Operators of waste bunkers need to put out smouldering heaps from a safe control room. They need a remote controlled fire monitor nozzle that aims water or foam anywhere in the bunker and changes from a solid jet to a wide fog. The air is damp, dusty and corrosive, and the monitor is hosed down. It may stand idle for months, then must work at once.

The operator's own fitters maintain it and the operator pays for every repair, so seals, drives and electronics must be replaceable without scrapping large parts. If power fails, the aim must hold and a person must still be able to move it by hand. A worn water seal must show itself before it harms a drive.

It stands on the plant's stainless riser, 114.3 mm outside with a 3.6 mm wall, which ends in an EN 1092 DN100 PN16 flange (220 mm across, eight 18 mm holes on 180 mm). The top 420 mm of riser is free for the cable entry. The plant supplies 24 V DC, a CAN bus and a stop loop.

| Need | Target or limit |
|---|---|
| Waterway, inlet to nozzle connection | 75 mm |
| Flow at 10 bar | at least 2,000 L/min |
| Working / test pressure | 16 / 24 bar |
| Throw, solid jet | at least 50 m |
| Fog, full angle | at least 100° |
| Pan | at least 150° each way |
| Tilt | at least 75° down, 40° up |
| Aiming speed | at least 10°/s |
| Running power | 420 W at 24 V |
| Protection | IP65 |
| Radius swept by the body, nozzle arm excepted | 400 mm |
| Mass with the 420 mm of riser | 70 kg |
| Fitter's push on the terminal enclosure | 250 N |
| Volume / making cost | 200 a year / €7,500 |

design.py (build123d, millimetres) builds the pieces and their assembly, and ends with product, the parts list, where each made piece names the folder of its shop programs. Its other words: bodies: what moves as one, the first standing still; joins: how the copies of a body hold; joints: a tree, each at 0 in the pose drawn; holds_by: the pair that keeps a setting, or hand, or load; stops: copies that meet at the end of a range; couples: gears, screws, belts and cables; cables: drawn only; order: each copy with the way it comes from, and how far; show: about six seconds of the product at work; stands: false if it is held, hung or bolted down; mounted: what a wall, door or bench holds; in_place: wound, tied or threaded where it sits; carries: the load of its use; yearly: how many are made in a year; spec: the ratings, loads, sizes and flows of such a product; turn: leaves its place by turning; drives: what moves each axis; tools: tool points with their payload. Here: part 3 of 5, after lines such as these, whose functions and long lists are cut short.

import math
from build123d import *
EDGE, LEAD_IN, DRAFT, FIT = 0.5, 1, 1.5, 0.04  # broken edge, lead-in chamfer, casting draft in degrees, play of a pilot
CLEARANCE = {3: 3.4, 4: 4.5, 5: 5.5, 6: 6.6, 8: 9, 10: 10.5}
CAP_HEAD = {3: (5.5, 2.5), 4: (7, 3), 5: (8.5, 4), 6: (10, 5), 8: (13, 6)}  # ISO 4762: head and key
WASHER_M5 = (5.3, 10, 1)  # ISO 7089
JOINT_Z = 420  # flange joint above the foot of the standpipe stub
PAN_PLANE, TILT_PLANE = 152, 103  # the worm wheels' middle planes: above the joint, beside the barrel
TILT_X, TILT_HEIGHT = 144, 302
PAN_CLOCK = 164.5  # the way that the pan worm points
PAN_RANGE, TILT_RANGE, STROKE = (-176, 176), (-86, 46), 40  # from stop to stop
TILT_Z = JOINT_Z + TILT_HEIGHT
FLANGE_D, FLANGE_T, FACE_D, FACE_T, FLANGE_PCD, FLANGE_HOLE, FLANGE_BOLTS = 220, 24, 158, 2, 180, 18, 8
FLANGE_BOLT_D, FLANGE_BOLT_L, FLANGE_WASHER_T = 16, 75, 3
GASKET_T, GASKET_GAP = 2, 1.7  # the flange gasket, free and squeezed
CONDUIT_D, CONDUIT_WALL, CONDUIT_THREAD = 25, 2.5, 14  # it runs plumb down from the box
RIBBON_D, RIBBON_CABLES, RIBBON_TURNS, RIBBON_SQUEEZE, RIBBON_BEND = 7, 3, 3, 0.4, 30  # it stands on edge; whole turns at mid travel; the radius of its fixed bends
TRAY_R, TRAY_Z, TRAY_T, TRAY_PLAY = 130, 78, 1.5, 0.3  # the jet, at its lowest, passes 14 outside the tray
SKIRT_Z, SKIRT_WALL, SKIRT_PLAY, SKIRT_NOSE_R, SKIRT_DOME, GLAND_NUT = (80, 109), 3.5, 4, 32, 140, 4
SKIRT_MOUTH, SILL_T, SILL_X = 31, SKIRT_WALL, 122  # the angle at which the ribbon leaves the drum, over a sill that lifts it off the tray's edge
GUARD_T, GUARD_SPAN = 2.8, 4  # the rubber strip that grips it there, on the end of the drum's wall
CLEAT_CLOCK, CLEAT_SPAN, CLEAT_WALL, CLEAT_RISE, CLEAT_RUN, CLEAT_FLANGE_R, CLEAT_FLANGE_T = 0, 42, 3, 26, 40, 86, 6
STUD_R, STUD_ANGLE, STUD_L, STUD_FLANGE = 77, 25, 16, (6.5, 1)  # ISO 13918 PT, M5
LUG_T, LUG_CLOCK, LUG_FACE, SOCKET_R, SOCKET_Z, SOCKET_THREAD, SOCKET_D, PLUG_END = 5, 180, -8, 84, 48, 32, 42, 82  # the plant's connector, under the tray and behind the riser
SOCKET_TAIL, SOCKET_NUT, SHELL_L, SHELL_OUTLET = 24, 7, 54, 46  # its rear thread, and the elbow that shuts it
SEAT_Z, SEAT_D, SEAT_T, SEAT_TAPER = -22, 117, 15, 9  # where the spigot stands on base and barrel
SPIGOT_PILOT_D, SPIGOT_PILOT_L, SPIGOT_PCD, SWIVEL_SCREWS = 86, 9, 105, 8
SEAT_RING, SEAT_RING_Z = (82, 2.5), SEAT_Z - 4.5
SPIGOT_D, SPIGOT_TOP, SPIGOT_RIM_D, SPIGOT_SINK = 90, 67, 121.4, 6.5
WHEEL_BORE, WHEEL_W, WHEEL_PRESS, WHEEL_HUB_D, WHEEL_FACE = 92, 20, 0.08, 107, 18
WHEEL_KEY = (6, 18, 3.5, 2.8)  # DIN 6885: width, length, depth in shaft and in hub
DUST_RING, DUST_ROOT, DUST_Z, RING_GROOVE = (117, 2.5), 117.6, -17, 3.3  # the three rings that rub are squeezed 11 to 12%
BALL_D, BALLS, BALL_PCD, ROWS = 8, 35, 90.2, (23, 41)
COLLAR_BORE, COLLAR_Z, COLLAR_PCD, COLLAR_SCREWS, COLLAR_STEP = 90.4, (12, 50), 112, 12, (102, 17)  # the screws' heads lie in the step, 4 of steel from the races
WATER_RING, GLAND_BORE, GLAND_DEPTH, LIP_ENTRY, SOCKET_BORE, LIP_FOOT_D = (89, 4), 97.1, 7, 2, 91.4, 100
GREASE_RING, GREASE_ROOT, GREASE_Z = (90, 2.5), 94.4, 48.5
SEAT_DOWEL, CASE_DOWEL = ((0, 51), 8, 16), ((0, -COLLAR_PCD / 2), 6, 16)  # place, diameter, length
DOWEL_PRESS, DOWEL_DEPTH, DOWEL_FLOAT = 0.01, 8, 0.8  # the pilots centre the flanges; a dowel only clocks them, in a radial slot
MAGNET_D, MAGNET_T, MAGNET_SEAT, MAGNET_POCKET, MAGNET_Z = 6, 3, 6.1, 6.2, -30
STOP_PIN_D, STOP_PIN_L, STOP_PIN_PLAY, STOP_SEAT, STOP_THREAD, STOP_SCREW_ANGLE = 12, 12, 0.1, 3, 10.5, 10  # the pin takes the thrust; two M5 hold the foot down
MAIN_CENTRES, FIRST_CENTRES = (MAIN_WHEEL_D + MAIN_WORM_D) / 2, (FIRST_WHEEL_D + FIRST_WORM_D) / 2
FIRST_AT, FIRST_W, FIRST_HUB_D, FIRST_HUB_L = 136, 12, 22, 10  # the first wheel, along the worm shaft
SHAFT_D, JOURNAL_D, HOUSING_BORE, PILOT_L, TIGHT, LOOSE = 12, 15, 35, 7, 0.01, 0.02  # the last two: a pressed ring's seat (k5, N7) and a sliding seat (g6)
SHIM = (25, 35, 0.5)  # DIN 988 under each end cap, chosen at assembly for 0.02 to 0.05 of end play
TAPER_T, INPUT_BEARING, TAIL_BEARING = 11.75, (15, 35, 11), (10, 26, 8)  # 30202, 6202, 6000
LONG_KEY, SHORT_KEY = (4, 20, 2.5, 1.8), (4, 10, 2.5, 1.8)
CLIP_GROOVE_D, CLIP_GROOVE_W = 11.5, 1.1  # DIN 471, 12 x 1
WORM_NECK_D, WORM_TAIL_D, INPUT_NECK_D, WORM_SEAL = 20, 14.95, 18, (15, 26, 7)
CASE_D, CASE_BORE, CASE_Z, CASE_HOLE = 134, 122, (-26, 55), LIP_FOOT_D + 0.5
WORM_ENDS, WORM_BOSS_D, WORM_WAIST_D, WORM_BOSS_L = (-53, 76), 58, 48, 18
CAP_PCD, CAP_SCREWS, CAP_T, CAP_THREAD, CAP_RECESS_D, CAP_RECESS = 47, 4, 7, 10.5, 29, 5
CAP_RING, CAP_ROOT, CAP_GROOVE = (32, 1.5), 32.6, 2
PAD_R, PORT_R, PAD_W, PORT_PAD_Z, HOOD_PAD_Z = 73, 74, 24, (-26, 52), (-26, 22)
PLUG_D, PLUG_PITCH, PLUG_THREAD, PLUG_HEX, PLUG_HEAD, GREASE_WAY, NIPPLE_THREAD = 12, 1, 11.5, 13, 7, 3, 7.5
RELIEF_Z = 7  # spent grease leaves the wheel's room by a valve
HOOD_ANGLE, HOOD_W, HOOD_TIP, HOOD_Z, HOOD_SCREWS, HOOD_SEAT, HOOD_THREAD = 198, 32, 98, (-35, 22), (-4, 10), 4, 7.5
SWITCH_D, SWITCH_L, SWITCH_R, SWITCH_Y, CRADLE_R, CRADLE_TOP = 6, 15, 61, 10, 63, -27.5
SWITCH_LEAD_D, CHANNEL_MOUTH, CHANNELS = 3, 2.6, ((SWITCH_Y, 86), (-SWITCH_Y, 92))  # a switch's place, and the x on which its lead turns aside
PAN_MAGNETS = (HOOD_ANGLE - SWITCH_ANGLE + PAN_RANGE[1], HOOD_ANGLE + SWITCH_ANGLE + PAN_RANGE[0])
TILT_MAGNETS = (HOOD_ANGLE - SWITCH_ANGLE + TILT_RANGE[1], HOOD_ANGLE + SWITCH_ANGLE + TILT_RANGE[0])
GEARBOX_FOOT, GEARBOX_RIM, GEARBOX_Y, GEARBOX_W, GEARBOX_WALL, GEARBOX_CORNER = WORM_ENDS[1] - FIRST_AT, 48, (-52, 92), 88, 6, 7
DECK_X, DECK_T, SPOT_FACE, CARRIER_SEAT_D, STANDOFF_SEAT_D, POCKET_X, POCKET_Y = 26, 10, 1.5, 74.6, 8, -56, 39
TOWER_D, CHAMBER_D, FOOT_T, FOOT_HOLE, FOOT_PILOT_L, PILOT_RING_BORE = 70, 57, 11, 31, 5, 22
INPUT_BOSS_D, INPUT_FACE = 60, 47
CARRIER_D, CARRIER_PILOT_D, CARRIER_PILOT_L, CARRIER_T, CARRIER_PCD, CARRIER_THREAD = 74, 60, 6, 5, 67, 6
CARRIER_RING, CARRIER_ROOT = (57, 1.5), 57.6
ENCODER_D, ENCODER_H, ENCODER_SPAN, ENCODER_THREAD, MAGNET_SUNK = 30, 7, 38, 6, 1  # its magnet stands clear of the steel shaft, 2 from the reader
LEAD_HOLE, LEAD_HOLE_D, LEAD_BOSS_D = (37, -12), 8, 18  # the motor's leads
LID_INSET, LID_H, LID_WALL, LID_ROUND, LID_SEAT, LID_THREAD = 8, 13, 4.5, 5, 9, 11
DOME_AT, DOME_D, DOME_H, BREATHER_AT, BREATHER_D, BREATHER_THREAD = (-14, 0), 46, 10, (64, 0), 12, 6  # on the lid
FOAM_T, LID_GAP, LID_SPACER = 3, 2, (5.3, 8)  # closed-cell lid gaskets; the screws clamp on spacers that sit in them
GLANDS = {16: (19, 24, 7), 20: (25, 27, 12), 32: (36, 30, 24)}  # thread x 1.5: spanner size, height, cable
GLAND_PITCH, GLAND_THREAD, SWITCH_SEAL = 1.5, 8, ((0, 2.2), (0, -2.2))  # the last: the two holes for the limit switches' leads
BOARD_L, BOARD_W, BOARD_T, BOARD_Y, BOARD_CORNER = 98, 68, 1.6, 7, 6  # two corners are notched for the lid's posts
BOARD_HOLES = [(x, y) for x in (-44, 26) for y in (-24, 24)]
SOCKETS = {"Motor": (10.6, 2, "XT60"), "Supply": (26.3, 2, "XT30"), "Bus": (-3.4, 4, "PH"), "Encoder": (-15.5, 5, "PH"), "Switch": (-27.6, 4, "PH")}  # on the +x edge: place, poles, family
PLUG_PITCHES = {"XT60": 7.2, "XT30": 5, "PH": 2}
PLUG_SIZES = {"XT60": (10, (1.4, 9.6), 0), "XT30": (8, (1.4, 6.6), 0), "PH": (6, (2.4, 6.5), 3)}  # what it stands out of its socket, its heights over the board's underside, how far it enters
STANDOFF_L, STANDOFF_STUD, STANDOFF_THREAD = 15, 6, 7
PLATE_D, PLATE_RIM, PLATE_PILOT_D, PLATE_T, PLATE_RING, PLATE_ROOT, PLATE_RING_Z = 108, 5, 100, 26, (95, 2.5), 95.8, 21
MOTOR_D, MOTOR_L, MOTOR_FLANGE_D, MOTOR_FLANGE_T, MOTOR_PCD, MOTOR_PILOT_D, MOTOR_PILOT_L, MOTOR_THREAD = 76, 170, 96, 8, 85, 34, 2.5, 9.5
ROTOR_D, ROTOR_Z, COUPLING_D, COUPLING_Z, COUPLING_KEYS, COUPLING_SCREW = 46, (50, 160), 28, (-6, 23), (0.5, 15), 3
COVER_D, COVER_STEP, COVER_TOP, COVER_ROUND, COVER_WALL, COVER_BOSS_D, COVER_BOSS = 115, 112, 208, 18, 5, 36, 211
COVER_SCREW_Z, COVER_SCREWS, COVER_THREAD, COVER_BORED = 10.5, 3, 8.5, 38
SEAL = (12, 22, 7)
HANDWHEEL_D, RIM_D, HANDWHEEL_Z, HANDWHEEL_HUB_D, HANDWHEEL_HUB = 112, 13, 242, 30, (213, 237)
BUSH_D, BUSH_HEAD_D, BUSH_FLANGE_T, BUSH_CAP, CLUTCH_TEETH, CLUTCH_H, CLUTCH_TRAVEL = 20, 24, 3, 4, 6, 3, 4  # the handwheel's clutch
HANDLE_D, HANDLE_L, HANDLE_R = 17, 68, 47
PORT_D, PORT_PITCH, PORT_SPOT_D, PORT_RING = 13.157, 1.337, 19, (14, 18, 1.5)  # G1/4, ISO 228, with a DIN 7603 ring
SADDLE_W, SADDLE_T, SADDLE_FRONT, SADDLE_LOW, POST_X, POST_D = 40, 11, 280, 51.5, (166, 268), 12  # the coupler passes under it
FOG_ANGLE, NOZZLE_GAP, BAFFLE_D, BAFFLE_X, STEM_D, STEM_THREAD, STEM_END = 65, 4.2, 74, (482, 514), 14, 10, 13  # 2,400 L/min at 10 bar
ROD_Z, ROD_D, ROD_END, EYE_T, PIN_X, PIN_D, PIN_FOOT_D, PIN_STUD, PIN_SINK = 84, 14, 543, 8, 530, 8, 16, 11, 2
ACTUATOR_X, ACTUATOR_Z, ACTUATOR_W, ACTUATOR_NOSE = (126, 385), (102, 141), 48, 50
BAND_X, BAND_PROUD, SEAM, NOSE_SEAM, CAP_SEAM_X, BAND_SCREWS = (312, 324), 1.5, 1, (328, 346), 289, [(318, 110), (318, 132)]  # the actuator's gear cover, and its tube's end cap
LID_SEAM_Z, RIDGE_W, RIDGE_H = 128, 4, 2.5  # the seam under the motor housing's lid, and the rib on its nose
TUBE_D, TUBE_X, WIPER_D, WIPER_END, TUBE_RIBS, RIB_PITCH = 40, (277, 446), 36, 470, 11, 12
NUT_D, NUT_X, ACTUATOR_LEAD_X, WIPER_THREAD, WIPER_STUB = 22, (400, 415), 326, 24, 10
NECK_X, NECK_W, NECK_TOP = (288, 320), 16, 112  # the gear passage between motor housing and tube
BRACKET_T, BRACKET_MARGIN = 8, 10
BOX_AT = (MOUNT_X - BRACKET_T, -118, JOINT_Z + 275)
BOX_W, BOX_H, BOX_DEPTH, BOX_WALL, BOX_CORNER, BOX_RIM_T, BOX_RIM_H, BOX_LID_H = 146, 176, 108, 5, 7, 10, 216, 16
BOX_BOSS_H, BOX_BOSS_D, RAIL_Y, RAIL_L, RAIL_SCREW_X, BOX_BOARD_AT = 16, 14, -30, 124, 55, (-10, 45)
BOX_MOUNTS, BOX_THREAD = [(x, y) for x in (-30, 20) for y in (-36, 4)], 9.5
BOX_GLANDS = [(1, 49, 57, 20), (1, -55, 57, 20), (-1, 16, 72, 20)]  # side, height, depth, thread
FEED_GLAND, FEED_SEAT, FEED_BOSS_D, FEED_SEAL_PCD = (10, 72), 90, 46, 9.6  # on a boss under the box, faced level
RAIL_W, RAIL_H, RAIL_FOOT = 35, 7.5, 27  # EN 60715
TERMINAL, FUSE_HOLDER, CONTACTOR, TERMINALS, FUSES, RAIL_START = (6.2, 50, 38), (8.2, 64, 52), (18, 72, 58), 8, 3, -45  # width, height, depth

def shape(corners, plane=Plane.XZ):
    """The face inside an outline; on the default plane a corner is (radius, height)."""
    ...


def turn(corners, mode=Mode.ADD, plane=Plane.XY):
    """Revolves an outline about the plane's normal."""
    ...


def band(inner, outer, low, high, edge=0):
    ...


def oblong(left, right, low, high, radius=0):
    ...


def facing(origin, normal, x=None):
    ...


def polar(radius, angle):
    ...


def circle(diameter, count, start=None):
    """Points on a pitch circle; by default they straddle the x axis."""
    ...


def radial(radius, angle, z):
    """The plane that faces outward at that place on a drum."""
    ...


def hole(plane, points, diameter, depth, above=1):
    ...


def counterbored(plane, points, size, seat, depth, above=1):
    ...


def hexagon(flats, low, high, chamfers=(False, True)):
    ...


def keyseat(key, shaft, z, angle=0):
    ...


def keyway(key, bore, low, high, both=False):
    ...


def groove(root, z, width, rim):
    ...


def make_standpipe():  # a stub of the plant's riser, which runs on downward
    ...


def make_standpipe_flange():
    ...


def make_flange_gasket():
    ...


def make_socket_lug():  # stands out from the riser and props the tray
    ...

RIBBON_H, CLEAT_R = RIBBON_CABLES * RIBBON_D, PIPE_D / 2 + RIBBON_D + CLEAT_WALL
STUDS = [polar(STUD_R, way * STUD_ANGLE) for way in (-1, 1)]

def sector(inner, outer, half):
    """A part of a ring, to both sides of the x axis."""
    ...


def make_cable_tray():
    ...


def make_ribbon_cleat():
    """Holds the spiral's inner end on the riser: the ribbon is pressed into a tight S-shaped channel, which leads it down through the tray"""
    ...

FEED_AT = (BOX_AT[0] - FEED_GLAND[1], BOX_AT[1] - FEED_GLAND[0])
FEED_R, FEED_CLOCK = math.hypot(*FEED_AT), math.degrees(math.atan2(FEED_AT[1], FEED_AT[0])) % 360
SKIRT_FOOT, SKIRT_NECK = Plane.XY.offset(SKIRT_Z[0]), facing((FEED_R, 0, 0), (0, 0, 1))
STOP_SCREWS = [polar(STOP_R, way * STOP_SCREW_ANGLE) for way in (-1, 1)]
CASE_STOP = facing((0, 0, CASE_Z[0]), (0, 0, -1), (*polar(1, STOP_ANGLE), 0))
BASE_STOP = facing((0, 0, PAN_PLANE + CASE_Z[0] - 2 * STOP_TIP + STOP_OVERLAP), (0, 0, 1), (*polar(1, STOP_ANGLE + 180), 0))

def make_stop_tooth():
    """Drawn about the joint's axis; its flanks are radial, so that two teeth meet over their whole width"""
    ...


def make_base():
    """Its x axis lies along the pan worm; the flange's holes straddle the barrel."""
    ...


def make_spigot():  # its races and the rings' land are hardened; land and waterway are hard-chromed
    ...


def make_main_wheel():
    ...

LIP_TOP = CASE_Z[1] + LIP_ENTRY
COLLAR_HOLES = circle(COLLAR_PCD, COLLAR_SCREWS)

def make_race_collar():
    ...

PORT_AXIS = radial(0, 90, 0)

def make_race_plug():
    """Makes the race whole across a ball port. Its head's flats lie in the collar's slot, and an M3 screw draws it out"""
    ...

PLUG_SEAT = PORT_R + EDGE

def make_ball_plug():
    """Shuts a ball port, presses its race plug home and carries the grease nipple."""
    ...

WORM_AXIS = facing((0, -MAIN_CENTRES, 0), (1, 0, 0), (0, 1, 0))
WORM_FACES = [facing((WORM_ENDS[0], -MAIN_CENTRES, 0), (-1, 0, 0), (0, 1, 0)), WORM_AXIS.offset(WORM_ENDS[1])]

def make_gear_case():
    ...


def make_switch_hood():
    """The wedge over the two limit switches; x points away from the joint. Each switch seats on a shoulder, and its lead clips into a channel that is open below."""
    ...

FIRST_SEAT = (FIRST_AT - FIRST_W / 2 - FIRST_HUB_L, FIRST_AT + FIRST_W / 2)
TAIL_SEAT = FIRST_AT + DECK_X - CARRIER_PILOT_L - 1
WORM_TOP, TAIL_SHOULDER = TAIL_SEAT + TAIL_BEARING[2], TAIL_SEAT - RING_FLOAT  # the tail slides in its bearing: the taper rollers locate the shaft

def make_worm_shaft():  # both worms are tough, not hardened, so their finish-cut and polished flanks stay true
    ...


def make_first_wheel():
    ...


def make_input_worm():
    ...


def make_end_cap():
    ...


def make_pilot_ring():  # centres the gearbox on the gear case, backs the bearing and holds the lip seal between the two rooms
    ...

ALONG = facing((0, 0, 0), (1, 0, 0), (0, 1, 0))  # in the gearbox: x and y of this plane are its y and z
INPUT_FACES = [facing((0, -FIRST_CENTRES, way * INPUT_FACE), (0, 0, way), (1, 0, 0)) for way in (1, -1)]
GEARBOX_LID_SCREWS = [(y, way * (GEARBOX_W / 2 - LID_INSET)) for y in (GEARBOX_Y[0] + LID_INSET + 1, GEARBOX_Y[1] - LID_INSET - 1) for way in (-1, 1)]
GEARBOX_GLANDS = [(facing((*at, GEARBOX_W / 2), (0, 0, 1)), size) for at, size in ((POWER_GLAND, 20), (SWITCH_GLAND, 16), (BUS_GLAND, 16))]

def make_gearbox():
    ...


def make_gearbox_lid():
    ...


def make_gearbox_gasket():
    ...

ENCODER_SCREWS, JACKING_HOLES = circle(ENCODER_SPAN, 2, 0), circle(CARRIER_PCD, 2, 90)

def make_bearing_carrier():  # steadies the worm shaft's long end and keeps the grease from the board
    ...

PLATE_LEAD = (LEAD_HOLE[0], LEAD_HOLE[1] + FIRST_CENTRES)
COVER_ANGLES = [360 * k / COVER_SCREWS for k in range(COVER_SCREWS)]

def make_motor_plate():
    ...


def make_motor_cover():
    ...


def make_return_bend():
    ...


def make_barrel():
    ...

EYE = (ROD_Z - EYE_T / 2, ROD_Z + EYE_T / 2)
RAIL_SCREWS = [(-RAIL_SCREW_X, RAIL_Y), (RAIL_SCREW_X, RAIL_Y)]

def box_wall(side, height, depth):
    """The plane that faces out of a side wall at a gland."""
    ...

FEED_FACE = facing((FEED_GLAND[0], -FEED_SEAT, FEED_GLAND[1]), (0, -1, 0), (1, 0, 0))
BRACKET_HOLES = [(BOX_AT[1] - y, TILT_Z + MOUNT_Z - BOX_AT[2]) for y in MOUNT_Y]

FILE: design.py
BRACKET_OUTLINE = [(BRACKET_HOLES[1][0] - BRACKET_MARGIN, BOX_MOUNTS[0][1] - BRACKET_MARGIN, -6), (BOX_MOUNTS[3][0] + BRACKET_MARGIN, BOX_MOUNTS[0][1] - BRACKET_MARGIN, -6),
                   (BOX_MOUNTS[3][0] + BRACKET_MARGIN, BOX_MOUNTS[3][1] + BRACKET_MARGIN, -6), (-BOX_W / 2, BOX_MOUNTS[3][1] + BRACKET_MARGIN, -20),
                   (BRACKET_HOLES[1][0] - BRACKET_MARGIN, BRACKET_HOLES[1][1] + BRACKET_MARGIN + 2, -6)]


def bracket_blank():
    with BuildPart() as blank:
        extrude(shape(BRACKET_OUTLINE, Plane.XY), BRACKET_T, dir=(0, 0, 1))
    return blank.part


def make_box_bracket():
    with BuildPart() as bracket:
        add(bracket_blank())
        hole(Plane.XY.offset(BRACKET_T), BOX_MOUNTS, CLEARANCE[6], BRACKET_T + 1)
        hole(Plane.XY.offset(BRACKET_T), BRACKET_HOLES, CLEARANCE[8], BRACKET_T + 1)
    return bracket.part


BOARD_SIDE = [(BOARD_L / 2, BOARD_W / 2), (BOARD_CORNER - BOARD_L / 2, BOARD_W / 2), (BOARD_CORNER - BOARD_L / 2, BOARD_W / 2 - BOARD_CORNER), (-BOARD_L / 2, BOARD_W / 2 - BOARD_CORNER)]
BOARD_OUTLINE = BOARD_SIDE + [(x, -y) for x, y in reversed(BOARD_SIDE)]


def make_driver_board():
    with BuildPart() as board:
        extrude(shape(BOARD_OUTLINE, Plane.XY), BOARD_T, dir=(0, 0, 1))
        hole(Plane.XY.offset(BOARD_T), BOARD_HOLES, 3.2, BOARD_T + 1)
    return board.part


# ================================================================ bought parts
def make_cap_screw(size, length):
    head, key = CAP_HEAD[size]
    with BuildPart() as screw:
        turn([(0, -length), (size / 2, -length, min(0.6, 0.12 * size)), (size / 2, 0), (head / 2, 0), (head / 2, size, 0.1 * size), (0, size)])
        add(hexagon(key, 0.45 * size, size + 1, (False, False)), mode=Mode.SUBTRACT)
    return screw.part


def make_set_screw():
    with BuildPart() as screw:
        turn([(0, -6), (2, -6, 0.5), (2, 0), (0, 0)])
        add(hexagon(2, -2.3, 1, (False, False)), mode=Mode.SUBTRACT)
    return screw.part


def make_flange_bolt():
    with BuildPart() as bolt:
        turn([(0, -FLANGE_BOLT_L), (FLANGE_BOLT_D / 2, -FLANGE_BOLT_L, 0.6), (FLANGE_BOLT_D / 2, 0), (0, 0)])
        add(hexagon(24, 0, 10, (True, True)))
    return bolt.part


def make_nut(size, flats, height):
    with BuildPart() as nut:
        add(hexagon(flats, 0, height, (True, True)))
        hole(Plane.XY.offset(height), [(0, 0)], size, height + 1)
    return nut.part


def make_lock_nut(size, flats, height, overall, crown):
    with BuildPart() as nut:
        add(hexagon(flats, 0, height, (True, True)))
        turn([(size / 2, height), (crown / 2, height), (crown / 2, overall, -0.1 * crown), (size / 2, overall)])
        hole(Plane.XY.offset(overall), [(0, 0)], size, overall + 1)
    return nut.part


def make_ring(inner, outer, height, edge=0):
    with BuildPart() as ring:
        turn(band(inner, outer, 0, height, edge))
    return ring.part


def make_o_ring(bore, cord):
    with BuildPart() as ring:
        Torus((bore + cord) / 2, cord / 2)
    return ring.part


def make_ball():
    with BuildPart() as ball:
        Sphere(BALL_D / 2)
    return ball.part


def make_key(key):
    with BuildPart() as part:
        with BuildSketch():
            SlotOverall(key[1], key[0])
        extrude(amount=key[0])
    return part.part


def make_bearing_inner(bore, outside, width):
    return make_ring(bore, bore + 0.32 * (outside - bore), width)


def make_bearing_outer(bore, outside, width):
    return make_ring(bore + 0.32 * (outside - bore) + 0.2, outside, width, 0.3)


TAPER_CUP_W, TAPER_CONE_W, TAPER_ROLLERS, TAPER_ROLLER_D = 10, 11, 14, 4.7  # 30202
TAPER_ANGLE, TAPER_LEAN, TAPER_APEX, TAPER_REACH = 13.134, 11.067, -57.987, 65.118


def make_taper_cup():
    race = lambda z: 0.04 + (z - TAPER_APEX) * math.tan(math.radians(TAPER_ANGLE))
    with BuildPart() as cup:
        turn([(race(0), 0), (HOUSING_BORE / 2, 0, -0.6), (HOUSING_BORE / 2, TAPER_CUP_W), (race(TAPER_CUP_W), TAPER_CUP_W)])
    return cup.part


def make_taper_cone():
    taper, long = math.radians(TAPER_ANGLE - TAPER_LEAN), 0.68 * TAPER_CONE_W
    race = lambda z: 0.05 + (z - TAPER_APEX) * math.tan(math.radians(TAPER_LEAN) - taper)
    front, low, high = TAPER_T - TAPER_CONE_W, TAPER_T - 0.87 * TAPER_CONE_W, TAPER_T - 0.19 * TAPER_CONE_W
    small, large = race(low) + 0.12 * TAPER_ROLLER_D, race(high) + 0.35 * TAPER_ROLLER_D
    with BuildPart() as cone:
        turn([(JOURNAL_D / 2, front), (small, front), (small, low), (race(low), low), (race(high), high), (large, high), (large, TAPER_T), (JOURNAL_D / 2, TAPER_T, -0.6)])
        with Locations(*[Rot(0, 0, 360 * k / TAPER_ROLLERS) * Pos(0, 0, TAPER_APEX) * Rot(0, TAPER_LEAN, 0) * Pos(0, 0, TAPER_REACH) for k in range(TAPER_ROLLERS)]):
            Cone((TAPER_REACH - long / 2) * math.tan(taper), (TAPER_REACH + long / 2) * math.tan(taper), long)
    return cone.part


def make_circlip():
    with BuildPart() as clip:
        with BuildSketch():
            with Locations((-0.4, 0)):
                Circle(CLIP_GROOVE_D / 2 + 1.5)
            with Locations((CLIP_GROOVE_D / 2 + 1.2, 2.4), (CLIP_GROOVE_D / 2 + 1.2, -2.4)):
                Circle(1.8)
                Circle(0.8, mode=Mode.SUBTRACT)
            Circle(CLIP_GROOVE_D / 2, mode=Mode.SUBTRACT)
            Rectangle(SHAFT_D, 1, align=(Align.MIN, Align.CENTER), mode=Mode.SUBTRACT)
        extrude(amount=1)
    return clip.part


def make_shaft_seal(size):
    inner, outer, width = size[0] / 2, size[1] / 2, size[2]
    with BuildPart() as seal:
        turn([(inner + 1.5, 0), (outer, 0, 0.4), (outer, width, 0.4), (outer - 1.3, width), (outer - 1.3, 2), (inner + 2.2, 2), (inner + 2.2, width - EDGE), (inner + 1.5, width - EDGE),
              (inner, 5), (inner + 1.4, 2), (inner, 0.7), (inner, 0.3)])
    return seal.part


def make_grease_nipple():
    with BuildPart() as nipple:
        turn([(1.25, -5.5), (3, -5.5, 0.6), (3, 3), (2.45, 4.4), (2.45, 5.8), (3.25, 6.8), (3.25, 7.9), (1.6, 10.5), (0, 10.5), (0, 3), (1.25, 3)])
        add(hexagon(7, 0, 3, (False, False)))
    return nipple.part


def make_relief_valve():
    with BuildPart() as valve:
        turn([(1.25, -5.5), (3, -5.5, 0.6), (3, 3), (2.5, 3), (2.5, 7, 0.6), (0, 7), (0, 3), (1.25, 3)])
        add(hexagon(8, 0, 3, (False, False)))
    return valve.part


def make_breather():
    with BuildPart() as breather:
        turn([(3, -BREATHER_THREAD), (BREATHER_D / 2, -BREATHER_THREAD, 0.7), (BREATHER_D / 2, 4), (7.8, 4), (7.8, 9, -2.5), (0, 9), (0, 5), (3, 5)])
        add(hexagon(17, 0, 4))
    return breather.part


def make_port_plug():
    with BuildPart() as plug:
        turn([(0, -12), (PORT_D / 2, -12, LEAD_IN), (PORT_D / 2, 0), (9, 0), (9, 3, EDGE), (0, 3)])
        add(hexagon(6, -4, 4, (False, False)), mode=Mode.SUBTRACT)
    return plug.part


def make_gland(size, ways=((0, 0),), lead=None):
    flats, height, cable = GLANDS[size]
    with BuildPart() as gland:
        turn([(0, -GLAND_THREAD), (size / 2, -GLAND_THREAD, 0.7), (size / 2, 0.3 * height), (0.48 * flats, 0.3 * height), (0.48 * flats, height, -0.15 * flats), (0, height)])
        add([hexagon(flats, 0, 0.22 * height), hexagon(flats, 0.28 * height, 0.64 * height)])
        hole(Plane.XY.offset(height), ways, (lead or cable) + 0.4, height + GLAND_THREAD + 1)
    return gland.part


FEED_SEAL = circle(FEED_SEAL_PCD, RIBBON_CABLES, 0)


def make_feed_gland():
    """Takes the conduit's thread; its seal grips the ribbon's three cables."""
    flats, height, _ = GLANDS[SOCKET_THREAD]
    with BuildPart() as gland:
        turn([(0, -GLAND_THREAD), (SOCKET_THREAD / 2, -GLAND_THREAD, 0.7), (SOCKET_THREAD / 2, 0), (0.48 * flats, 0), (0.48 * flats, height, -0.1 * flats), (0, height)])
        add([hexagon(flats, 0, 0.22 * height), hexagon(flats, 0.28 * height, 0.64 * height)])
        hole(Plane.XY.offset(height), [(0, 0)], CONDUIT_D, CONDUIT_THREAD)
        hole(Plane.XY.offset(height), FEED_SEAL, RIBBON_D + 0.4, height + GLAND_THREAD + 1)
    return gland.part


def make_edge_guard():
    """A U of rubber, drawn about the riser's axis."""
    with BuildPart() as guard:
        with BuildSketch(SKIRT_FOOT.offset(SILL_T)):
            for wall, mode in ((GUARD_T, Mode.ADD), (0, Mode.SUBTRACT)):
                add(sector(TRAY_R - SKIRT_WALL - wall, TRAY_R + wall, GUARD_SPAN / 2), rotation=GUARD_SPAN / 2 - SKIRT_MOUTH, mode=mode)
                with Locations(polar(TRAY_R - SKIRT_WALL / 2, -SKIRT_MOUTH)):
                    Circle(SKIRT_WALL / 2 + wall, mode=mode)
        extrude(amount=RIBBON_H + EDGE)
    return guard.part


def make_weld_stud():
    with BuildPart() as stud:
        turn([(0, 0), (STUD_FLANGE[0] / 2, 0), (STUD_FLANGE[0] / 2, STUD_FLANGE[1]), (2.5, STUD_FLANGE[1]), (2.5, STUD_L, EDGE), (0, STUD_L)])
    return stud.part


def make_feed_socket():
    with BuildPart() as socket:
        turn([(0, -SOCKET_TAIL), (SOCKET_THREAD / 2, -SOCKET_TAIL, LEAD_IN), (SOCKET_THREAD / 2, 0), (SOCKET_D / 2, 0), (SOCKET_D / 2, 5, EDGE), (SOCKET_THREAD / 2, 5), (SOCKET_THREAD / 2, 20, LEAD_IN),
              (12, 20), (12, 6), (0, 6)])
        keyway(SHORT_KEY, 24, 7, 20)
    return socket.part


def make_socket_shell():
    """An elbow over the socket's terminals; its cord grip takes the plant's cable, which comes up the riser."""
    outlet = facing((0, 0, SHELL_L - SOCKET_D / 2), (0, -1, 0))
    with BuildPart() as shell:
        turn([(0, 0), (SOCKET_D / 2, 0, LEAD_IN), (SOCKET_D / 2, SHELL_L, -6), (0, SHELL_L)])
        turn([(0, 0), (17, 0), (17, SHELL_OUTLET - 18), (19, SHELL_OUTLET - 18), (19, SHELL_OUTLET, -5), (0, SHELL_OUTLET)], plane=outlet)
        hole(Plane.XY.offset(SHELL_L - 5), [(0, 0)], SOCKET_THREAD, SHELL_L, above=0)
        hole(outlet.offset(SHELL_OUTLET), [(0, 0)], GLANDS[32][2] + 0.4, SHELL_OUTLET)
    return shell.part


def make_feed_plug():
    with BuildPart() as plug:
        turn([(0, 6), (11.9, 6, EDGE), (11.9, 20), (SOCKET_THREAD / 2, 20), (SOCKET_THREAD / 2, 7), (SOCKET_D / 2, 7, LEAD_IN), (SOCKET_D / 2, 30, LEAD_IN), (17, 30), (17, PLUG_END - 18),
              (19, PLUG_END - 18), (19, PLUG_END, -5), (0, PLUG_END)])
        with BuildSketch(Plane.XY.offset(PLUG_END)):
            SlotOverall(RIBBON_H + 0.4, RIBBON_D + 0.4, rotation=90)
        extrude(amount=-PLUG_END / 2, mode=Mode.SUBTRACT)
        with Locations((12, 0, 14)):
            Box(3, SHORT_KEY[0] - 0.2, 12)
    return plug.part


def make_board_plug(name):
    """A keyed housing whose nose enters its socket; the power plugs' noses are undrawn"""
    _, poles, family = SOCKETS[name]
    out, (low, high), reach = PLUG_SIZES[family]
    half, floor = poles * PLUG_PITCHES[family] / 2, Plane.XY.offset(low)
    with BuildPart() as plug:
        extrude(shape(oblong(0, out, -half, half), floor), high - low, dir=(0, 0, 1))
        if reach:
            extrude(shape([(0, 0.2 - half), (0, half - 0.2), (-reach, half - 0.2, 0.3), (-reach, 0.2 - half, 0.3)], floor), high - low, dir=(0, 0, 1))
        extrude(shape(oblong(0, out, -1, 1), floor), high - low + 1, dir=(0, 0, 1))
    return plug.part


def make_standoff():
    with BuildPart() as standoff:
        add(hexagon(5.5, 0, STANDOFF_L, (False, False)))
        turn([(0, -STANDOFF_STUD), (1.5, -STANDOFF_STUD, 0.4), (1.5, 0), (0, 0)])
        hole(Plane.XY.offset(STANDOFF_L), [(0, 0)], 3, 7)
    return standoff.part


def make_motor_stator():
    end = PLATE_T + MOTOR_L
    with BuildPart() as motor:
        turn([(SHAFT_D / 2 + 0.03, PLATE_T - MOTOR_PILOT_L), ((MOTOR_PILOT_D - FIT) / 2, PLATE_T - MOTOR_PILOT_L, EDGE), ((MOTOR_PILOT_D - FIT) / 2, PLATE_T), (MOTOR_FLANGE_D / 2, PLATE_T),
              (MOTOR_FLANGE_D / 2, PLATE_T + MOTOR_FLANGE_T, EDGE), (MOTOR_D / 2, PLATE_T + MOTOR_FLANGE_T), (MOTOR_D / 2, end, -3), (SHAFT_D / 2 + 0.03, end),
              (SHAFT_D / 2 + 0.03, end - 12), (MOTOR_D / 2 - 5, end - 12), (MOTOR_D / 2 - 5, ROTOR_Z[1]), (ROTOR_D / 2 + 0.6, ROTOR_Z[1]), (ROTOR_D / 2 + 0.6, ROTOR_Z[0]),
              (MOTOR_D / 2 - 5, ROTOR_Z[0]), (MOTOR_D / 2 - 5, PLATE_T + 12), (SHAFT_D / 2 + 0.03, PLATE_T + 12)])
        hole(Plane.XY.offset(PLATE_T + MOTOR_FLANGE_T), circle(MOTOR_PCD, 4), CLEARANCE[4], MOTOR_FLANGE_T + 1, above=0)
        hole(Plane.XY.offset(PLATE_T + MOTOR_FLANGE_T), [PLATE_LEAD], LEAD_HOLE_D - 2, MOTOR_FLANGE_T + 1, above=0)
    return motor.part

def make_motor_rotor():
    shaft, front, end = (SHAFT_D - LOOSE) / 2, sum(COUPLING_Z) / 2 + 1, PLATE_T + MOTOR_L
    with BuildPart() as rotor:
        turn([(0, front), (shaft, front, EDGE), (shaft, PLATE_T + 12.1), (9, PLATE_T + 12.1), (9, ROTOR_Z[0] - 6), (ROTOR_D / 2, ROTOR_Z[0] - 6, -4), (ROTOR_D / 2, ROTOR_Z[1] + 4, -4), (14, ROTOR_Z[1] + 4),
              (14, end - 14), (9, end - 14), (9, end - 12.1), (shaft, end - 12.1), (shaft, HANDWHEEL_HUB[1], EDGE), (0, HANDWHEEL_HUB[1])])
        keyseat(SHORT_KEY, SHAFT_D, COUPLING_KEYS[1])
        keyseat(SHORT_KEY, SHAFT_D, sum(HANDWHEEL_HUB) / 2)
        hole(Plane.XY.offset(HANDWHEEL_HUB[1]), [(0, 0)], 4, 12)
    return rotor.part


def make_coupling():
    """Sprung balls between its two hubs, undrawn, let go at 2 N m, whether motor or handwheel drives"""
    with BuildPart() as coupling:
        turn(band(SHAFT_D, COUPLING_D, *COUPLING_Z, EDGE))
        groove(COUPLING_D - 6, sum(COUPLING_Z) / 2, 1, COUPLING_D)
        keyway(SHORT_KEY, SHAFT_D, *COUPLING_Z)
        hole(radial(COUPLING_D / 2, 180, COUPLING_SCREW), [(0, 0)], 4, COUPLING_D / 2)
    return coupling.part


HANDLE_FOOT = HANDWHEEL_Z + RIM_D / 2 + 4


CLUTCH_FACE = HANDWHEEL_HUB[0] + BUSH_FLANGE_T


def clutch_teeth(z, play=0):
    """Radial teeth with flanks at 45 degrees: they throw the wheel out when it is let go."""
    with BuildPart() as tooth:
        extrude(shape([(-1 - play - CLUTCH_H, z), (1 + play + CLUTCH_H, z), (1 + play, z + CLUTCH_H + play), (-1 - play, z + CLUTCH_H + play)], Plane.YZ.offset(BUSH_D / 2 - 2)), BUSH_D / 2, dir=(1, 0, 0))
    return [Rot(0, 0, 360 * k / CLUTCH_TEETH) * tooth.part for k in range(CLUTCH_TEETH)]


def make_clutch_bush():
    """Keyed and screwed to the motor's shaft; it runs free in the handwheel until that is pushed onto its teeth."""
    low, high = HANDWHEEL_HUB
    with BuildPart() as bush:
        add(clutch_teeth(CLUTCH_FACE))
        turn(band(0, HANDWHEEL_HUB_D, low, high), Mode.INTERSECT)
        turn([(0, low), (HANDWHEEL_HUB_D / 2, low, EDGE), (HANDWHEEL_HUB_D / 2, CLUTCH_FACE), (BUSH_D / 2, CLUTCH_FACE), (BUSH_D / 2, high + 1), (BUSH_HEAD_D / 2, high + 1),
              (BUSH_HEAD_D / 2, high + BUSH_CAP, EDGE), (0, high + BUSH_CAP)])
        hole(Plane.XY.offset(high), [(0, 0)], SHAFT_D, high - low + 1, above=0)
        keyway(SHORT_KEY, SHAFT_D, low, high - 2)
        hole(Plane.XY.offset(high + BUSH_CAP), [(0, 0)], CLEARANCE[4], BUSH_CAP + 1)
    return bush.part


def make_handwheel():
    """Two dished spokes; the handle's boss lies toward +x. A spring inside the hub, undrawn, holds it off the bush's teeth."""
    low, high = CLUTCH_FACE + CLUTCH_TRAVEL, HANDWHEEL_HUB[1]
    rim = (HANDWHEEL_D - RIM_D) / 2
    with BuildPart() as wheel:
        with Locations((0, 0, HANDWHEEL_Z)):
            Torus(rim, RIM_D / 2)
        turn([(0, low), (HANDWHEEL_HUB_D / 2, low), (HANDWHEEL_HUB_D / 2 + 2, high - 10, -8), (HANDWHEEL_HUB_D / 2 + 1, high + BUSH_CAP, -3), (0, high + BUSH_CAP)])
        for way in (-1, 1):
            with BuildSketch(Plane.YZ.offset(way * 8)):
                with Locations((0, high - 5)):
                    RectangleRounded(25, 13, 4)
            with BuildSketch(Plane.YZ.offset(way * (rim - 1))):
                with Locations((0, HANDWHEEL_Z)):
                    RectangleRounded(14, 9, 3)
            loft()
        turn([(0, HANDWHEEL_Z - 4), (HANDLE_D / 2 + 1.5, HANDWHEEL_Z - 4, -2), (HANDLE_D / 2 + 1.5, HANDLE_FOOT - 4), (0, HANDLE_FOOT - 4)], plane=facing((HANDLE_R, 0, 0), (0, 0, 1)))
        hole(Plane.XY.offset(high + BUSH_CAP), [(0, 0)], BUSH_D + 0.1, high + BUSH_CAP - low + 1)
        hole(Plane.XY.offset(high + BUSH_CAP), [(0, 0)], BUSH_HEAD_D + 0.4, BUSH_CAP - 1)
        add(clutch_teeth(low, 0.2), mode=Mode.SUBTRACT)
        hole(Plane.XY.offset(HANDLE_FOOT - 4), [(HANDLE_R, 0)], 6, 8, above=3)
    return wheel.part


def make_handle_spindle():
    with BuildPart() as spindle:
        turn([(0, -11), (3, -11, EDGE), (3, -4), (HANDLE_D / 2 + 1, -4), (HANDLE_D / 2 + 1, 0, EDGE), (4, 0), (4, HANDLE_L), (HANDLE_D / 2 - 3, HANDLE_L), (HANDLE_D / 2 - 3, HANDLE_L + 2, LEAD_IN), (0, HANDLE_L + 2)])
    return spindle.part


def make_handle_grip():
    with BuildPart() as grip:
        turn([(4, 0), (HANDLE_D / 2 - 1.5, 0), (HANDLE_D / 2, 0.4 * HANDLE_L, -100), (HANDLE_D / 2, HANDLE_L, -2.5), (4, HANDLE_L)])
    return grip.part


def make_encoder():
    with BuildPart() as encoder:
        with BuildSketch():
            SlotCenterToCenter(ENCODER_SPAN, 8)
        extrude(amount=3)
        turn(band(0, ENCODER_D, 0, ENCODER_H, EDGE))
        hole(Plane.XY.offset(3), ENCODER_SCREWS, CLEARANCE[3], 4)
    return encoder.part


ROD_AXIS = facing((0, 0, ROD_Z), (1, 0, 0), (0, 1, 0))
ACTUATOR_SEAT = ACTUATOR_Z[0] + 20
ACTUATOR_LEAD = facing((ACTUATOR_LEAD_X, 0, ROD_Z), (-0.7, -0.55, -0.45))


def actuator_neck():
    return shape(oblong(*NECK_X, -NECK_W / 2, NECK_W / 2, 4), Plane.XY.offset(NECK_TOP))


def screw_head(plane):
    turn([(0, -1), (3, -1), (3, 1.6, -1.2), (0, 1.6)], plane=plane)
    add(plane.location * hexagon(2.5, 0.3, 2, (False, False)), mode=Mode.SUBTRACT)


def make_actuator_housing():  # its tail ends short, clear of the tilt motor at full elevation
    (rear, front), (low, high) = ACTUATOR_X, ACTUATOR_Z
    with BuildPart() as housing:
        extrude(shape([(rear, low, -3), (front, low), (front - 6, low + 16, -8), (front - ACTUATOR_NOSE, high, -12), (rear + 60, high, -60), (rear, high - 10, -5)]), ACTUATOR_W / 2, both=True)
        chamfer(housing.faces().sort_by(Axis.Y)[0].edges() + housing.faces().sort_by(Axis.Y)[-1].edges(), 2)
        side = ACTUATOR_W / 2 + BAND_PROUD
        extrude(shape(oblong(-side, side, low, high + BAND_PROUD, 3), Plane.YZ.offset(BAND_X[0])), BAND_X[1] - BAND_X[0], dir=(1, 0, 0))
        for way in (-1, 1):
            flank = Plane.XZ.offset(way * (ACTUATOR_W / 2 - SEAM))
            extrude(shape([(NOSE_SEAM[0], high), (NOSE_SEAM[1], low), (NOSE_SEAM[1] + SEAM, low), (NOSE_SEAM[0] + SEAM, high)], flank), 2 * SEAM, dir=(0, -way, 0), mode=Mode.SUBTRACT)
            extrude(shape(oblong(rear, BAND_X[0], LID_SEAM_Z - SEAM, LID_SEAM_Z), flank), 2 * SEAM, dir=(0, -way, 0), mode=Mode.SUBTRACT)
            for x, z in BAND_SCREWS:
                screw_head(facing((x, way * side, z), (0, way, 0)))
        extrude(shape([(BAND_X[1], high - RIDGE_H), (front - 8, low + 10), (front - 6 + RIDGE_H / 2, low + 16 + RIDGE_H, -3), (front - ACTUATOR_NOSE + RIDGE_H / 2, high + RIDGE_H, -6)]), RIDGE_W / 2, both=True)
        turn(band(0, TUBE_D, *TUBE_X), Mode.SUBTRACT, ROD_AXIS)
        extrude(actuator_neck(), NECK_TOP - ROD_Z, dir=(0, 0, -1), mode=Mode.SUBTRACT)
        counterbored(Plane.XY.offset(ACTUATOR_SEAT), [(x, 0) for x in POST_X], 6, 0, ACTUATOR_SEAT - low, above=high - low)
    return housing.part


def make_actuator_tube():
    with BuildPart() as tube:
        turn([(0, TUBE_X[0]), (TUBE_D / 2, TUBE_X[0], -6), (TUBE_D / 2, TUBE_X[1], -2), (ROD_D / 2 + 0.05, TUBE_X[1]), (ROD_D / 2 + 0.05, NUT_X[1]), (NUT_D / 2 + 0.05, NUT_X[1]),
              (NUT_D / 2 + 0.05, NUT_X[0] - STROKE), (0, NUT_X[0] - STROKE)], plane=ROD_AXIS)
        with Locations(*[ROD_AXIS.offset(TUBE_X[1] - RIB_PITCH * (k + 1)) for k in range(TUBE_RIBS)]):
            Torus(TUBE_D / 2 + 1, 3.5, mode=Mode.SUBTRACT)
        turn(band(TUBE_D - 2 * SEAM, TUBE_D + 1, CAP_SEAM_X, CAP_SEAM_X + SEAM), Mode.SUBTRACT, ROD_AXIS)
        screw_head(facing((CAP_SEAM_X + 5, -TUBE_D / 2, ROD_Z), (0, -1, 0)))
        turn(band(0, 15, 12, 32, LEAD_IN), plane=ACTUATOR_LEAD)
        extrude(actuator_neck(), NECK_TOP - ROD_Z, dir=(0, 0, -1))
        hole(ROD_AXIS.offset(TUBE_X[1]), [(0, 0)], WIPER_THREAD, WIPER_STUB + 3)
    return tube.part


def make_actuator_wiper():
    with BuildPart() as wiper:
        turn([(ROD_D / 2 + 0.05, TUBE_X[1] - WIPER_STUB), (WIPER_THREAD / 2, TUBE_X[1] - WIPER_STUB, LEAD_IN), (WIPER_THREAD / 2, TUBE_X[1]), (WIPER_D / 2, TUBE_X[1]), (WIPER_D / 2, WIPER_END, -4),
              (ROD_D / 2 + 0.05, WIPER_END)], plane=ROD_AXIS)
    return wiper.part


def make_actuator_rod():
    with BuildPart() as rod:
        turn([(0, NUT_X[0]), (NUT_D / 2, NUT_X[0]), (NUT_D / 2, NUT_X[1]), (ROD_D / 2, NUT_X[1]), (ROD_D / 2, ROD_END, -2), (0, ROD_END)], plane=ROD_AXIS)
        for z, out in zip(EYE, (-1, 1)):
            extrude(shape(oblong(PIN_X - 10, ROD_END, -ROD_D, ROD_D), Plane.XY.offset(z)), ROD_D, dir=(0, 0, out), mode=Mode.SUBTRACT)
        hole(Plane.XY.offset(EYE[1]), [(PIN_X, 0)], PIN_D + 0.1, ROD_D)
    return rod.part


def make_rail():
    half = [(0, 0), (RAIL_FOOT / 2, 0), (RAIL_FOOT / 2, RAIL_H - 1), (RAIL_W / 2, RAIL_H - 1), (RAIL_W / 2, RAIL_H), (RAIL_FOOT / 2 - 1, RAIL_H), (RAIL_FOOT / 2 - 1, 1), (0, 1)]
    with BuildPart() as rail:
        extrude(shape(half, Plane.YZ), RAIL_L / 2, both=True)
        mirror(about=Plane.XZ)
        hole(Plane.XY.offset(1), [(x, 0) for x, _ in RAIL_SCREWS], CLEARANCE[5], 2)
    return rail.part


def make_rail_device(width, height, depth):
    """A terminal, fuse holder or contactor that hooks on the rail; wires enter its two ends."""
    hook = RAIL_W / 2
    half = [(0, 0), (hook, 0), (hook, -1), (hook - 0.6, -1), (hook + 0.4, -3), (hook + 1.5, -3), (hook + 1.5, 0), (height / 2, 0), (height / 2, 0.7 * depth), (height / 2 - 12, 0.7 * depth), (height / 2 - 14, depth), (0, depth)]
    with BuildPart() as device:
        extrude(shape(half, Plane.YZ), width / 2, both=True)
        mirror(about=Plane.XZ)
        hole(Plane.XY.offset(0.7 * depth), [(0, height / 2 - 6), (0, 6 - height / 2)], 4, 5)
    return device.part


# ================================================================ places
STAND = Pos(0, 0, JOINT_Z)
LUG = Rot(0, 0, LUG_CLOCK) * facing((0, LUG_FACE - LUG_T, SOCKET_Z), (0, 1, 0), (1, 0, 0)).location
CLEAT, SKIRT = Rot(0, 0, CLEAT_CLOCK), Rot(0, 0, FEED_CLOCK)
UNDER_TRAY, SKIRT_ENTRY = CLEAT * Pos(0, 0, TRAY_Z - TRAY_T) * Rot(180, 0, 0), facing((*FEED_AT, SKIRT_DOME), (0, 0, 1), (0, -1, 0)).location
SOCKET = LUG * Pos(SOCKET_R, 0, LUG_T)
UNITS = [Pos(0, 0, JOINT_Z + PAN_PLANE) * Rot(0, 0, PAN_CLOCK), facing((TILT_X, TILT_PLANE, TILT_Z), (0, 1, 0), (0, 0, 1)).location]  # pan, tilt
WORMS = [unit * WORM_AXIS.location for unit in UNITS]
GEARBOXES = [unit * Pos(FIRST_AT, -MAIN_CENTRES, 0) * Rot(flip, 0, 0) for unit, flip in zip(UNITS, (0, 180))]
TOPS = [gearbox * ALONG.location for gearbox in GEARBOXES]
MOTORS = [gearbox * INPUT_FACES[0].location for gearbox in GEARBOXES]
ROTORS = [motor * Rot(0, 0, -90) for motor in MOTORS]
STOPS = [STAND * Rot(0, 0, PAN_CLOCK) * BASE_STOP.location, *[unit * CASE_STOP.location for unit in UNITS]]  # base, pan case, tilt case
HOODS = [unit * Rot(0, 0, HOOD_ANGLE) for unit in UNITS]
CAPS = [place for unit, gearbox in zip(UNITS, GEARBOXES) for place in (unit * WORM_FACES[0].location, gearbox * INPUT_FACES[1].location)]
BARREL = Pos(TILT_X, 0, TILT_Z)
NOZZLE = BARREL * ALONG.location
BOX = facing(BOX_AT, (-1, 0, 0), (0, -1, 0)).location
BOARDS = [*[top * Pos(BOARD_Y, 0, DECK_X + STANDOFF_L) for top in TOPS], BOX * Pos(*BOX_BOARD_AT, BOX_BOSS_H + STANDOFF_L)]
BOX_ENTRIES = [BOX * wall.location for wall in (*[box_wall(*gland[:3]) for gland in BOX_GLANDS], FEED_FACE)]  # tilt drive, actuator, pan drive, feed
RAIL = BOX * Pos(0, RAIL_Y, BOX_BOSS_H)
CONTACTOR_X = RAIL_START + CONTACTOR[0] / 2
FUSE_X = [RAIL_START + CONTACTOR[0] + FUSE_HOLDER[0] * (k + 0.5) for k in range(FUSES)]
TERMINAL_X = [RAIL_START + CONTACTOR[0] + FUSES * FUSE_HOLDER[0] + TERMINAL[0] * (k + 0.5) for k in range(TERMINALS)]
OVER = Rot(180, 0, 0)
SQUEEZE, FOAM_SQUEEZE = (GASKET_T - GASKET_GAP) / 2, (FOAM_T - LID_GAP) / 2
BALL_ANGLES = [(k // 2 + 1) * (1 - 2 * (k % 2)) * 360 / BALLS for k in reversed(range(BALLS - 1))] + [0]  # from the port, in the order that they go in


def spread(part, places, points=((0, 0),), z=0, turned=Location()):
    """A copy at each point of each place."""
    return [place * Pos(*point, z) * turned * part for place in places for point in points]


if __name__ == "__main__":
    flange_holes, cap_holes = circle(FLANGE_PCD, FLANGE_BOLTS), circle(CAP_PCD, CAP_SCREWS)
    underside = -GASKET_GAP - FLANGE_T
    flange_washer, short_key, magnet, cap_ring = make_ring(17, 30, FLANGE_WASHER_T), make_key(SHORT_KEY), make_ring(0, MAGNET_D, MAGNET_T, 0.2), make_o_ring(*CAP_RING)
    stem_nut, power_gland, spacer = make_lock_nut(STEM_THREAD, 16, 8.4, 11.4, 15), make_gland(20), make_ring(*LID_SPACER, LID_GAP)
    rows = [unit * Pos(0, 0, z) for unit in UNITS for z in ROWS]
    ports, switches = [row * PORT_AXIS.offset(PLUG_SEAT).location for row in rows], [hood * radial(SWITCH_R, 0, MAGNET_Z).location for hood in HOODS]
    switch = make_ring(0, SWITCH_D, SWITCH_L, EDGE)
    worm_bearings = [place for worm in WORMS for place in (worm * Pos(0, 0, WORM_ENDS[0] + PILOT_L), worm * Pos(0, 0, WORM_ENDS[1] - PILOT_L) * OVER)]
    input_bearings = [gearbox * face.location * Pos(0, 0, -PILOT_L - INPUT_BEARING[2]) for gearbox in GEARBOXES for face in INPUT_FACES]
    on_shaft = lambda key, shaft, z, angle=0: radial(shaft / 2 - key[2], angle, z).location
    assembly = Compound(children=[
        make_standpipe(),  # Standpipe-1
        LUG * make_socket_lug(),  # Socket lug-1
        CLEAT * Pos(0, 0, TRAY_Z - TRAY_T) * make_cable_tray(),  # Cable tray-1
        *spread(make_weld_stud(), [UNDER_TRAY], STUDS),  # Cleat stud
        CLEAT * make_ribbon_cleat(),  # Ribbon cleat-1
        *spread(make_ring(*WASHER_M5), [UNDER_TRAY], STUDS, CLEAT_FLANGE_T),  # Cleat washer
        *spread(make_lock_nut(5, 8, 4.7, 6.2, 7.5), [UNDER_TRAY], STUDS, CLEAT_FLANGE_T + WASHER_M5[2]),  # Cleat nut
        SOCKET * make_feed_socket(),  # Feed socket-1
        SOCKET * Pos(0, 0, -LUG_T) * OVER * make_nut(SOCKET_THREAD, 41, SOCKET_NUT),  # Socket nut-1
        SOCKET * Pos(0, 0, -LUG_T - SOCKET_NUT) * OVER * make_socket_shell(),  # Socket shell-1
        SOCKET * make_feed_plug(),  # Feed plug-1
        STAND * Pos(0, 0, -GASKET_GAP) * make_standpipe_flange(),  # Standpipe flange-1
        STAND * Pos(0, 0, -GASKET_GAP - SQUEEZE) * make_flange_gasket(),  # Flange gasket-1
        STAND * Rot(0, 0, PAN_CLOCK) * make_base(),  # Base-1
        *spread(flange_washer, [STAND], flange_holes, FLANGE_T),  # Flange washer
        *spread(flange_washer, [STAND], flange_holes, underside, OVER),  # Flange washer
        *spread(make_flange_bolt(), [STAND], flange_holes, FLANGE_T + FLANGE_WASHER_T),  # Flange bolt
        *spread(make_nut(FLANGE_BOLT_D, 24, 14.8), [STAND], flange_holes, underside - FLANGE_WASHER_T, OVER),  # Flange nut
        *spread(magnet, [unit * radial(SEAT_D / 2 - EDGE - MAGNET_T / 2, angle, MAGNET_Z).location * pole for unit, angles in zip(UNITS, (PAN_MAGNETS, TILT_MAGNETS))
                         for angle, pole in zip(angles, (Location(), OVER))], z=-MAGNET_T / 2),  # Limit magnet
        *spread(make_o_ring(*SEAT_RING), UNITS, z=SEAT_RING_Z),  # Seat O-ring
        *spread(make_ring(0, *SEAT_DOWEL[1:], 0.8), UNITS, SEAT_DOWEL[:1], SEAT_Z - DOWEL_DEPTH),  # Seat dowel
        *spread(make_spigot(), UNITS),  # Spigot
        *spread(make_cap_screw(6, 16), UNITS, circle(SPIGOT_PCD, SWIVEL_SCREWS), -WHEEL_W / 2 - SPIGOT_SINK),  # Spigot screw
        *spread(make_o_ring(*DUST_RING), UNITS, z=DUST_Z),  # Weather O-ring
        *spread(make_key(WHEEL_KEY), [unit * on_shaft(WHEEL_KEY, WHEEL_BORE, 0, angle) for unit in UNITS for angle in (0, 180)]),  # Wheel key
        *spread(make_main_wheel(), UNITS),  # Main wheel
        Pos(0, 0, TILT_Z) * make_return_bend(),  # Return bend-1
        *spread(make_o_ring(*WATER_RING), UNITS, z=(LIP_TOP + CASE_Z[1] + GLAND_DEPTH) / 2),  # Water O-ring
        *spread(make_ring(0, *CASE_DOWEL[1:], 0.6), UNITS, CASE_DOWEL[:1], CASE_Z[1] + DOWEL_DEPTH - EDGE - CASE_DOWEL[2]),  # Case dowel
        *spread(make_gear_case(), UNITS),  # Gear case
        *spread(make_race_collar(), UNITS),  # Race collar
        *spread(make_o_ring(*GREASE_RING), UNITS, z=GREASE_Z),  # Grease O-ring
        *spread(make_cap_screw(5, 50), UNITS, COLLAR_HOLES, COLLAR_STEP[1], OVER),  # Collar screw
        *spread(make_stop_tooth(), STOPS),  # Stop tooth
        *spread(make_cap_screw(5, 12), STOPS, STOP_SCREWS, STOP_SEAT),  # Stop screw
        *spread(make_ball(), rows, [polar(BALL_PCD / 2, 90 + angle) for angle in BALL_ANGLES]),  # Ball
        *spread(make_race_plug(), rows),  # Race plug
        *spread(make_ball_plug(), ports),  # Ball plug
        *spread(make_grease_nipple(), ports, z=PLUG_HEAD),  # Grease nipple
        *spread(make_relief_valve(), [unit * radial(PORT_R, 90, RELIEF_Z).location for unit in UNITS]),  # Relief valve
        *spread(make_switch_hood(), HOODS),  # Switch hood
        *spread(switch, switches, [(0, SWITCH_Y)]),  # Limit switch
        *spread(switch, switches, [(0, -SWITCH_Y)]),  # South switch
        *spread(make_cap_screw(4, 10), [hood * radial(PAD_R + HOOD_SEAT, 0, 0).location for hood in HOODS], [(z, 0) for z in HOOD_SCREWS]),  # Hood screw
        *spread(make_worm_shaft(), WORMS),  # Worm shaft
        *spread(make_taper_cup(), worm_bearings),  # Worm bearing cup
        *spread(make_taper_cone(), worm_bearings),  # Worm bearing cone
        *spread(make_ring(SHIM[0], SHIM[1] - 0.1, SHIM[2]), CAPS, z=-PILOT_L),  # Shim
        *spread(make_end_cap(), CAPS),  # End cap
        *spread(cap_ring, CAPS, z=-PILOT_L / 2),  # Cap O-ring
        *spread(make_cap_screw(5, 16), CAPS, cap_holes, CAP_T),  # Cap screw
        *spread(make_pilot_ring(), WORMS, z=WORM_ENDS[1] - PILOT_L),  # Pilot ring
        *spread(make_shaft_seal(WORM_SEAL), WORMS, z=WORM_ENDS[1] + FOOT_PILOT_L, turned=OVER),  # Worm seal
        *spread(make_gearbox(), GEARBOXES),  # Gearbox
        *spread(make_cap_screw(5, 20), TOPS, cap_holes, GEARBOX_FOOT + FOOT_T),  # Gearbox screw
        *spread(make_key(LONG_KEY), [worm * on_shaft(LONG_KEY, SHAFT_D, sum(FIRST_SEAT) / 2) for worm in WORMS]),  # First wheel key
        *spread(make_first_wheel(), WORMS, z=FIRST_AT),  # First wheel
        *spread(make_circlip(), WORMS, z=FIRST_SEAT[1] + 0.05),  # Circlip
        *spread(magnet, WORMS, z=WORM_TOP - MAGNET_SUNK),  # Encoder magnet
        *spread(make_bearing_inner(*TAIL_BEARING), WORMS, z=TAIL_SEAT),  # Tail bearing inner ring
        *spread(make_bearing_outer(*TAIL_BEARING), WORMS, z=TAIL_SEAT),  # Tail bearing outer ring
        *spread(make_bearing_carrier(), TOPS, z=DECK_X),  # Bearing carrier
        *spread(make_o_ring(*CARRIER_RING), TOPS, z=DECK_X - CARRIER_PILOT_L / 2),  # Carrier O-ring
        *spread(make_cap_screw(3, 10), TOPS, circle(CARRIER_PCD, 4), DECK_X + CARRIER_T),  # Carrier screw
        *spread(make_encoder(), TOPS, z=DECK_X + CARRIER_T),  # Encoder
        *spread(make_cap_screw(3, 8), TOPS, ENCODER_SCREWS, DECK_X + CARRIER_T + 3),  # Encoder screw
        *spread(make_input_worm(), ROTORS, z=-INPUT_FACE),  # Input worm
        *spread(make_bearing_inner(*INPUT_BEARING), input_bearings),  # Input bearing inner ring
        *spread(make_bearing_outer(*INPUT_BEARING), input_bearings),  # Input bearing outer ring
        *spread(short_key, [rotor * on_shaft(SHORT_KEY, SHAFT_D, z) for rotor in ROTORS for z in (*COUPLING_KEYS, sum(HANDWHEEL_HUB) / 2)]),  # Shaft key
        *spread(make_coupling(), ROTORS),  # Coupling
        *spread(make_set_screw(), [rotor * radial((SHAFT_D - LOOSE) / 2 + 6, 180, COUPLING_SCREW).location for rotor in ROTORS]),  # Coupling screw
        *spread(make_motor_plate(), MOTORS),  # Motor plate
        *spread(cap_ring, MOTORS, z=-PILOT_L / 2),  # Plate O-ring
        *spread(make_cap_screw(5, 16), MOTORS, cap_holes, CAP_T),  # Plate screw
        *spread(make_o_ring(*PLATE_RING), MOTORS, z=PLATE_RING_Z),  # Cover O-ring
        *spread(make_motor_stator(), MOTORS),  # Motor stator
        *spread(make_motor_rotor(), ROTORS),  # Motor rotor
        *spread(make_cap_screw(4, 16), MOTORS, circle(MOTOR_PCD, 4), PLATE_T + MOTOR_FLANGE_T),  # Motor screw
        *spread(make_motor_cover(), MOTORS),  # Motor cover
        *spread(make_cap_screw(4, 10), [motor * radial(PLATE_D / 2, angle, COVER_SCREW_Z).location for motor in MOTORS for angle in COVER_ANGLES]),  # Cover screw
        *spread(make_shaft_seal(SEAL), MOTORS, z=COVER_BOSS - 0.3, turned=OVER),  # Shaft seal
        *spread(make_clutch_bush(), ROTORS),  # Clutch bush
        *spread(make_handwheel(), ROTORS),  # Handwheel
        *spread(make_cap_screw(4, 12), ROTORS, z=HANDWHEEL_HUB[1] + BUSH_CAP),  # Handwheel screw
        *spread(make_handle_spindle(), ROTORS, [(HANDLE_R, 0)], HANDLE_FOOT),  # Handle spindle
        *spread(make_handle_grip(), ROTORS, [(HANDLE_R, 0)], HANDLE_FOOT),  # Handle grip
        *spread(make_standoff(), BOARDS, BOARD_HOLES, -STANDOFF_L),  # Standoff
        *spread(make_driver_board(), BOARDS),  # Driver board
        *spread(make_cap_screw(3, 6), BOARDS, BOARD_HOLES, BOARD_T),  # Board screw
        *spread(make_board_plug("Motor"), BOARDS, [(BOARD_L / 2, SOCKETS["Motor"][0])]),  # Motor plug
        *spread(make_board_plug("Supply"), BOARDS, [(BOARD_L / 2, SOCKETS["Supply"][0])]),  # Supply plug
        *spread(make_board_plug("Bus"), BOARDS, [(BOARD_L / 2, SOCKETS["Bus"][0])]),  # Bus plug
        *spread(make_board_plug("Encoder"), BOARDS, [(BOARD_L / 2, SOCKETS["Encoder"][0])]),  # Encoder plug
        *spread(make_board_plug("Switch"), BOARDS[:2], [(BOARD_L / 2, SOCKETS["Switch"][0])]),  # Switch plug
        *spread(make_gearbox_gasket(), TOPS, z=GEARBOX_RIM - FOAM_SQUEEZE),  # Gearbox gasket
        *spread(spacer, TOPS, GEARBOX_LID_SCREWS, GEARBOX_RIM),  # Gearbox lid spacer
        *spread(make_gearbox_lid(), TOPS, z=GEARBOX_RIM + LID_GAP),  # Gearbox lid
        *spread(make_cap_screw(5, 20), TOPS, GEARBOX_LID_SCREWS, GEARBOX_RIM + LID_GAP + LID_SEAT),  # Gearbox lid screw
        *spread(make_breather(), TOPS, [BREATHER_AT], GEARBOX_RIM + LID_GAP + LID_H),  # Breather
        *spread(power_gland, [gearbox * GEARBOX_GLANDS[0][0].location for gearbox in GEARBOXES] + BOX_ENTRIES[:3]),  # Power gland
        *spread(make_gland(16, SWITCH_SEAL, SWITCH_LEAD_D), [gearbox * GEARBOX_GLANDS[1][0].location for gearbox in GEARBOXES]),  # Switch gland
        *spread(make_gland(16), [gearbox * GEARBOX_GLANDS[2][0].location for gearbox in GEARBOXES]),  # Bus gland
        BARREL * make_barrel(),  # Barrel-1
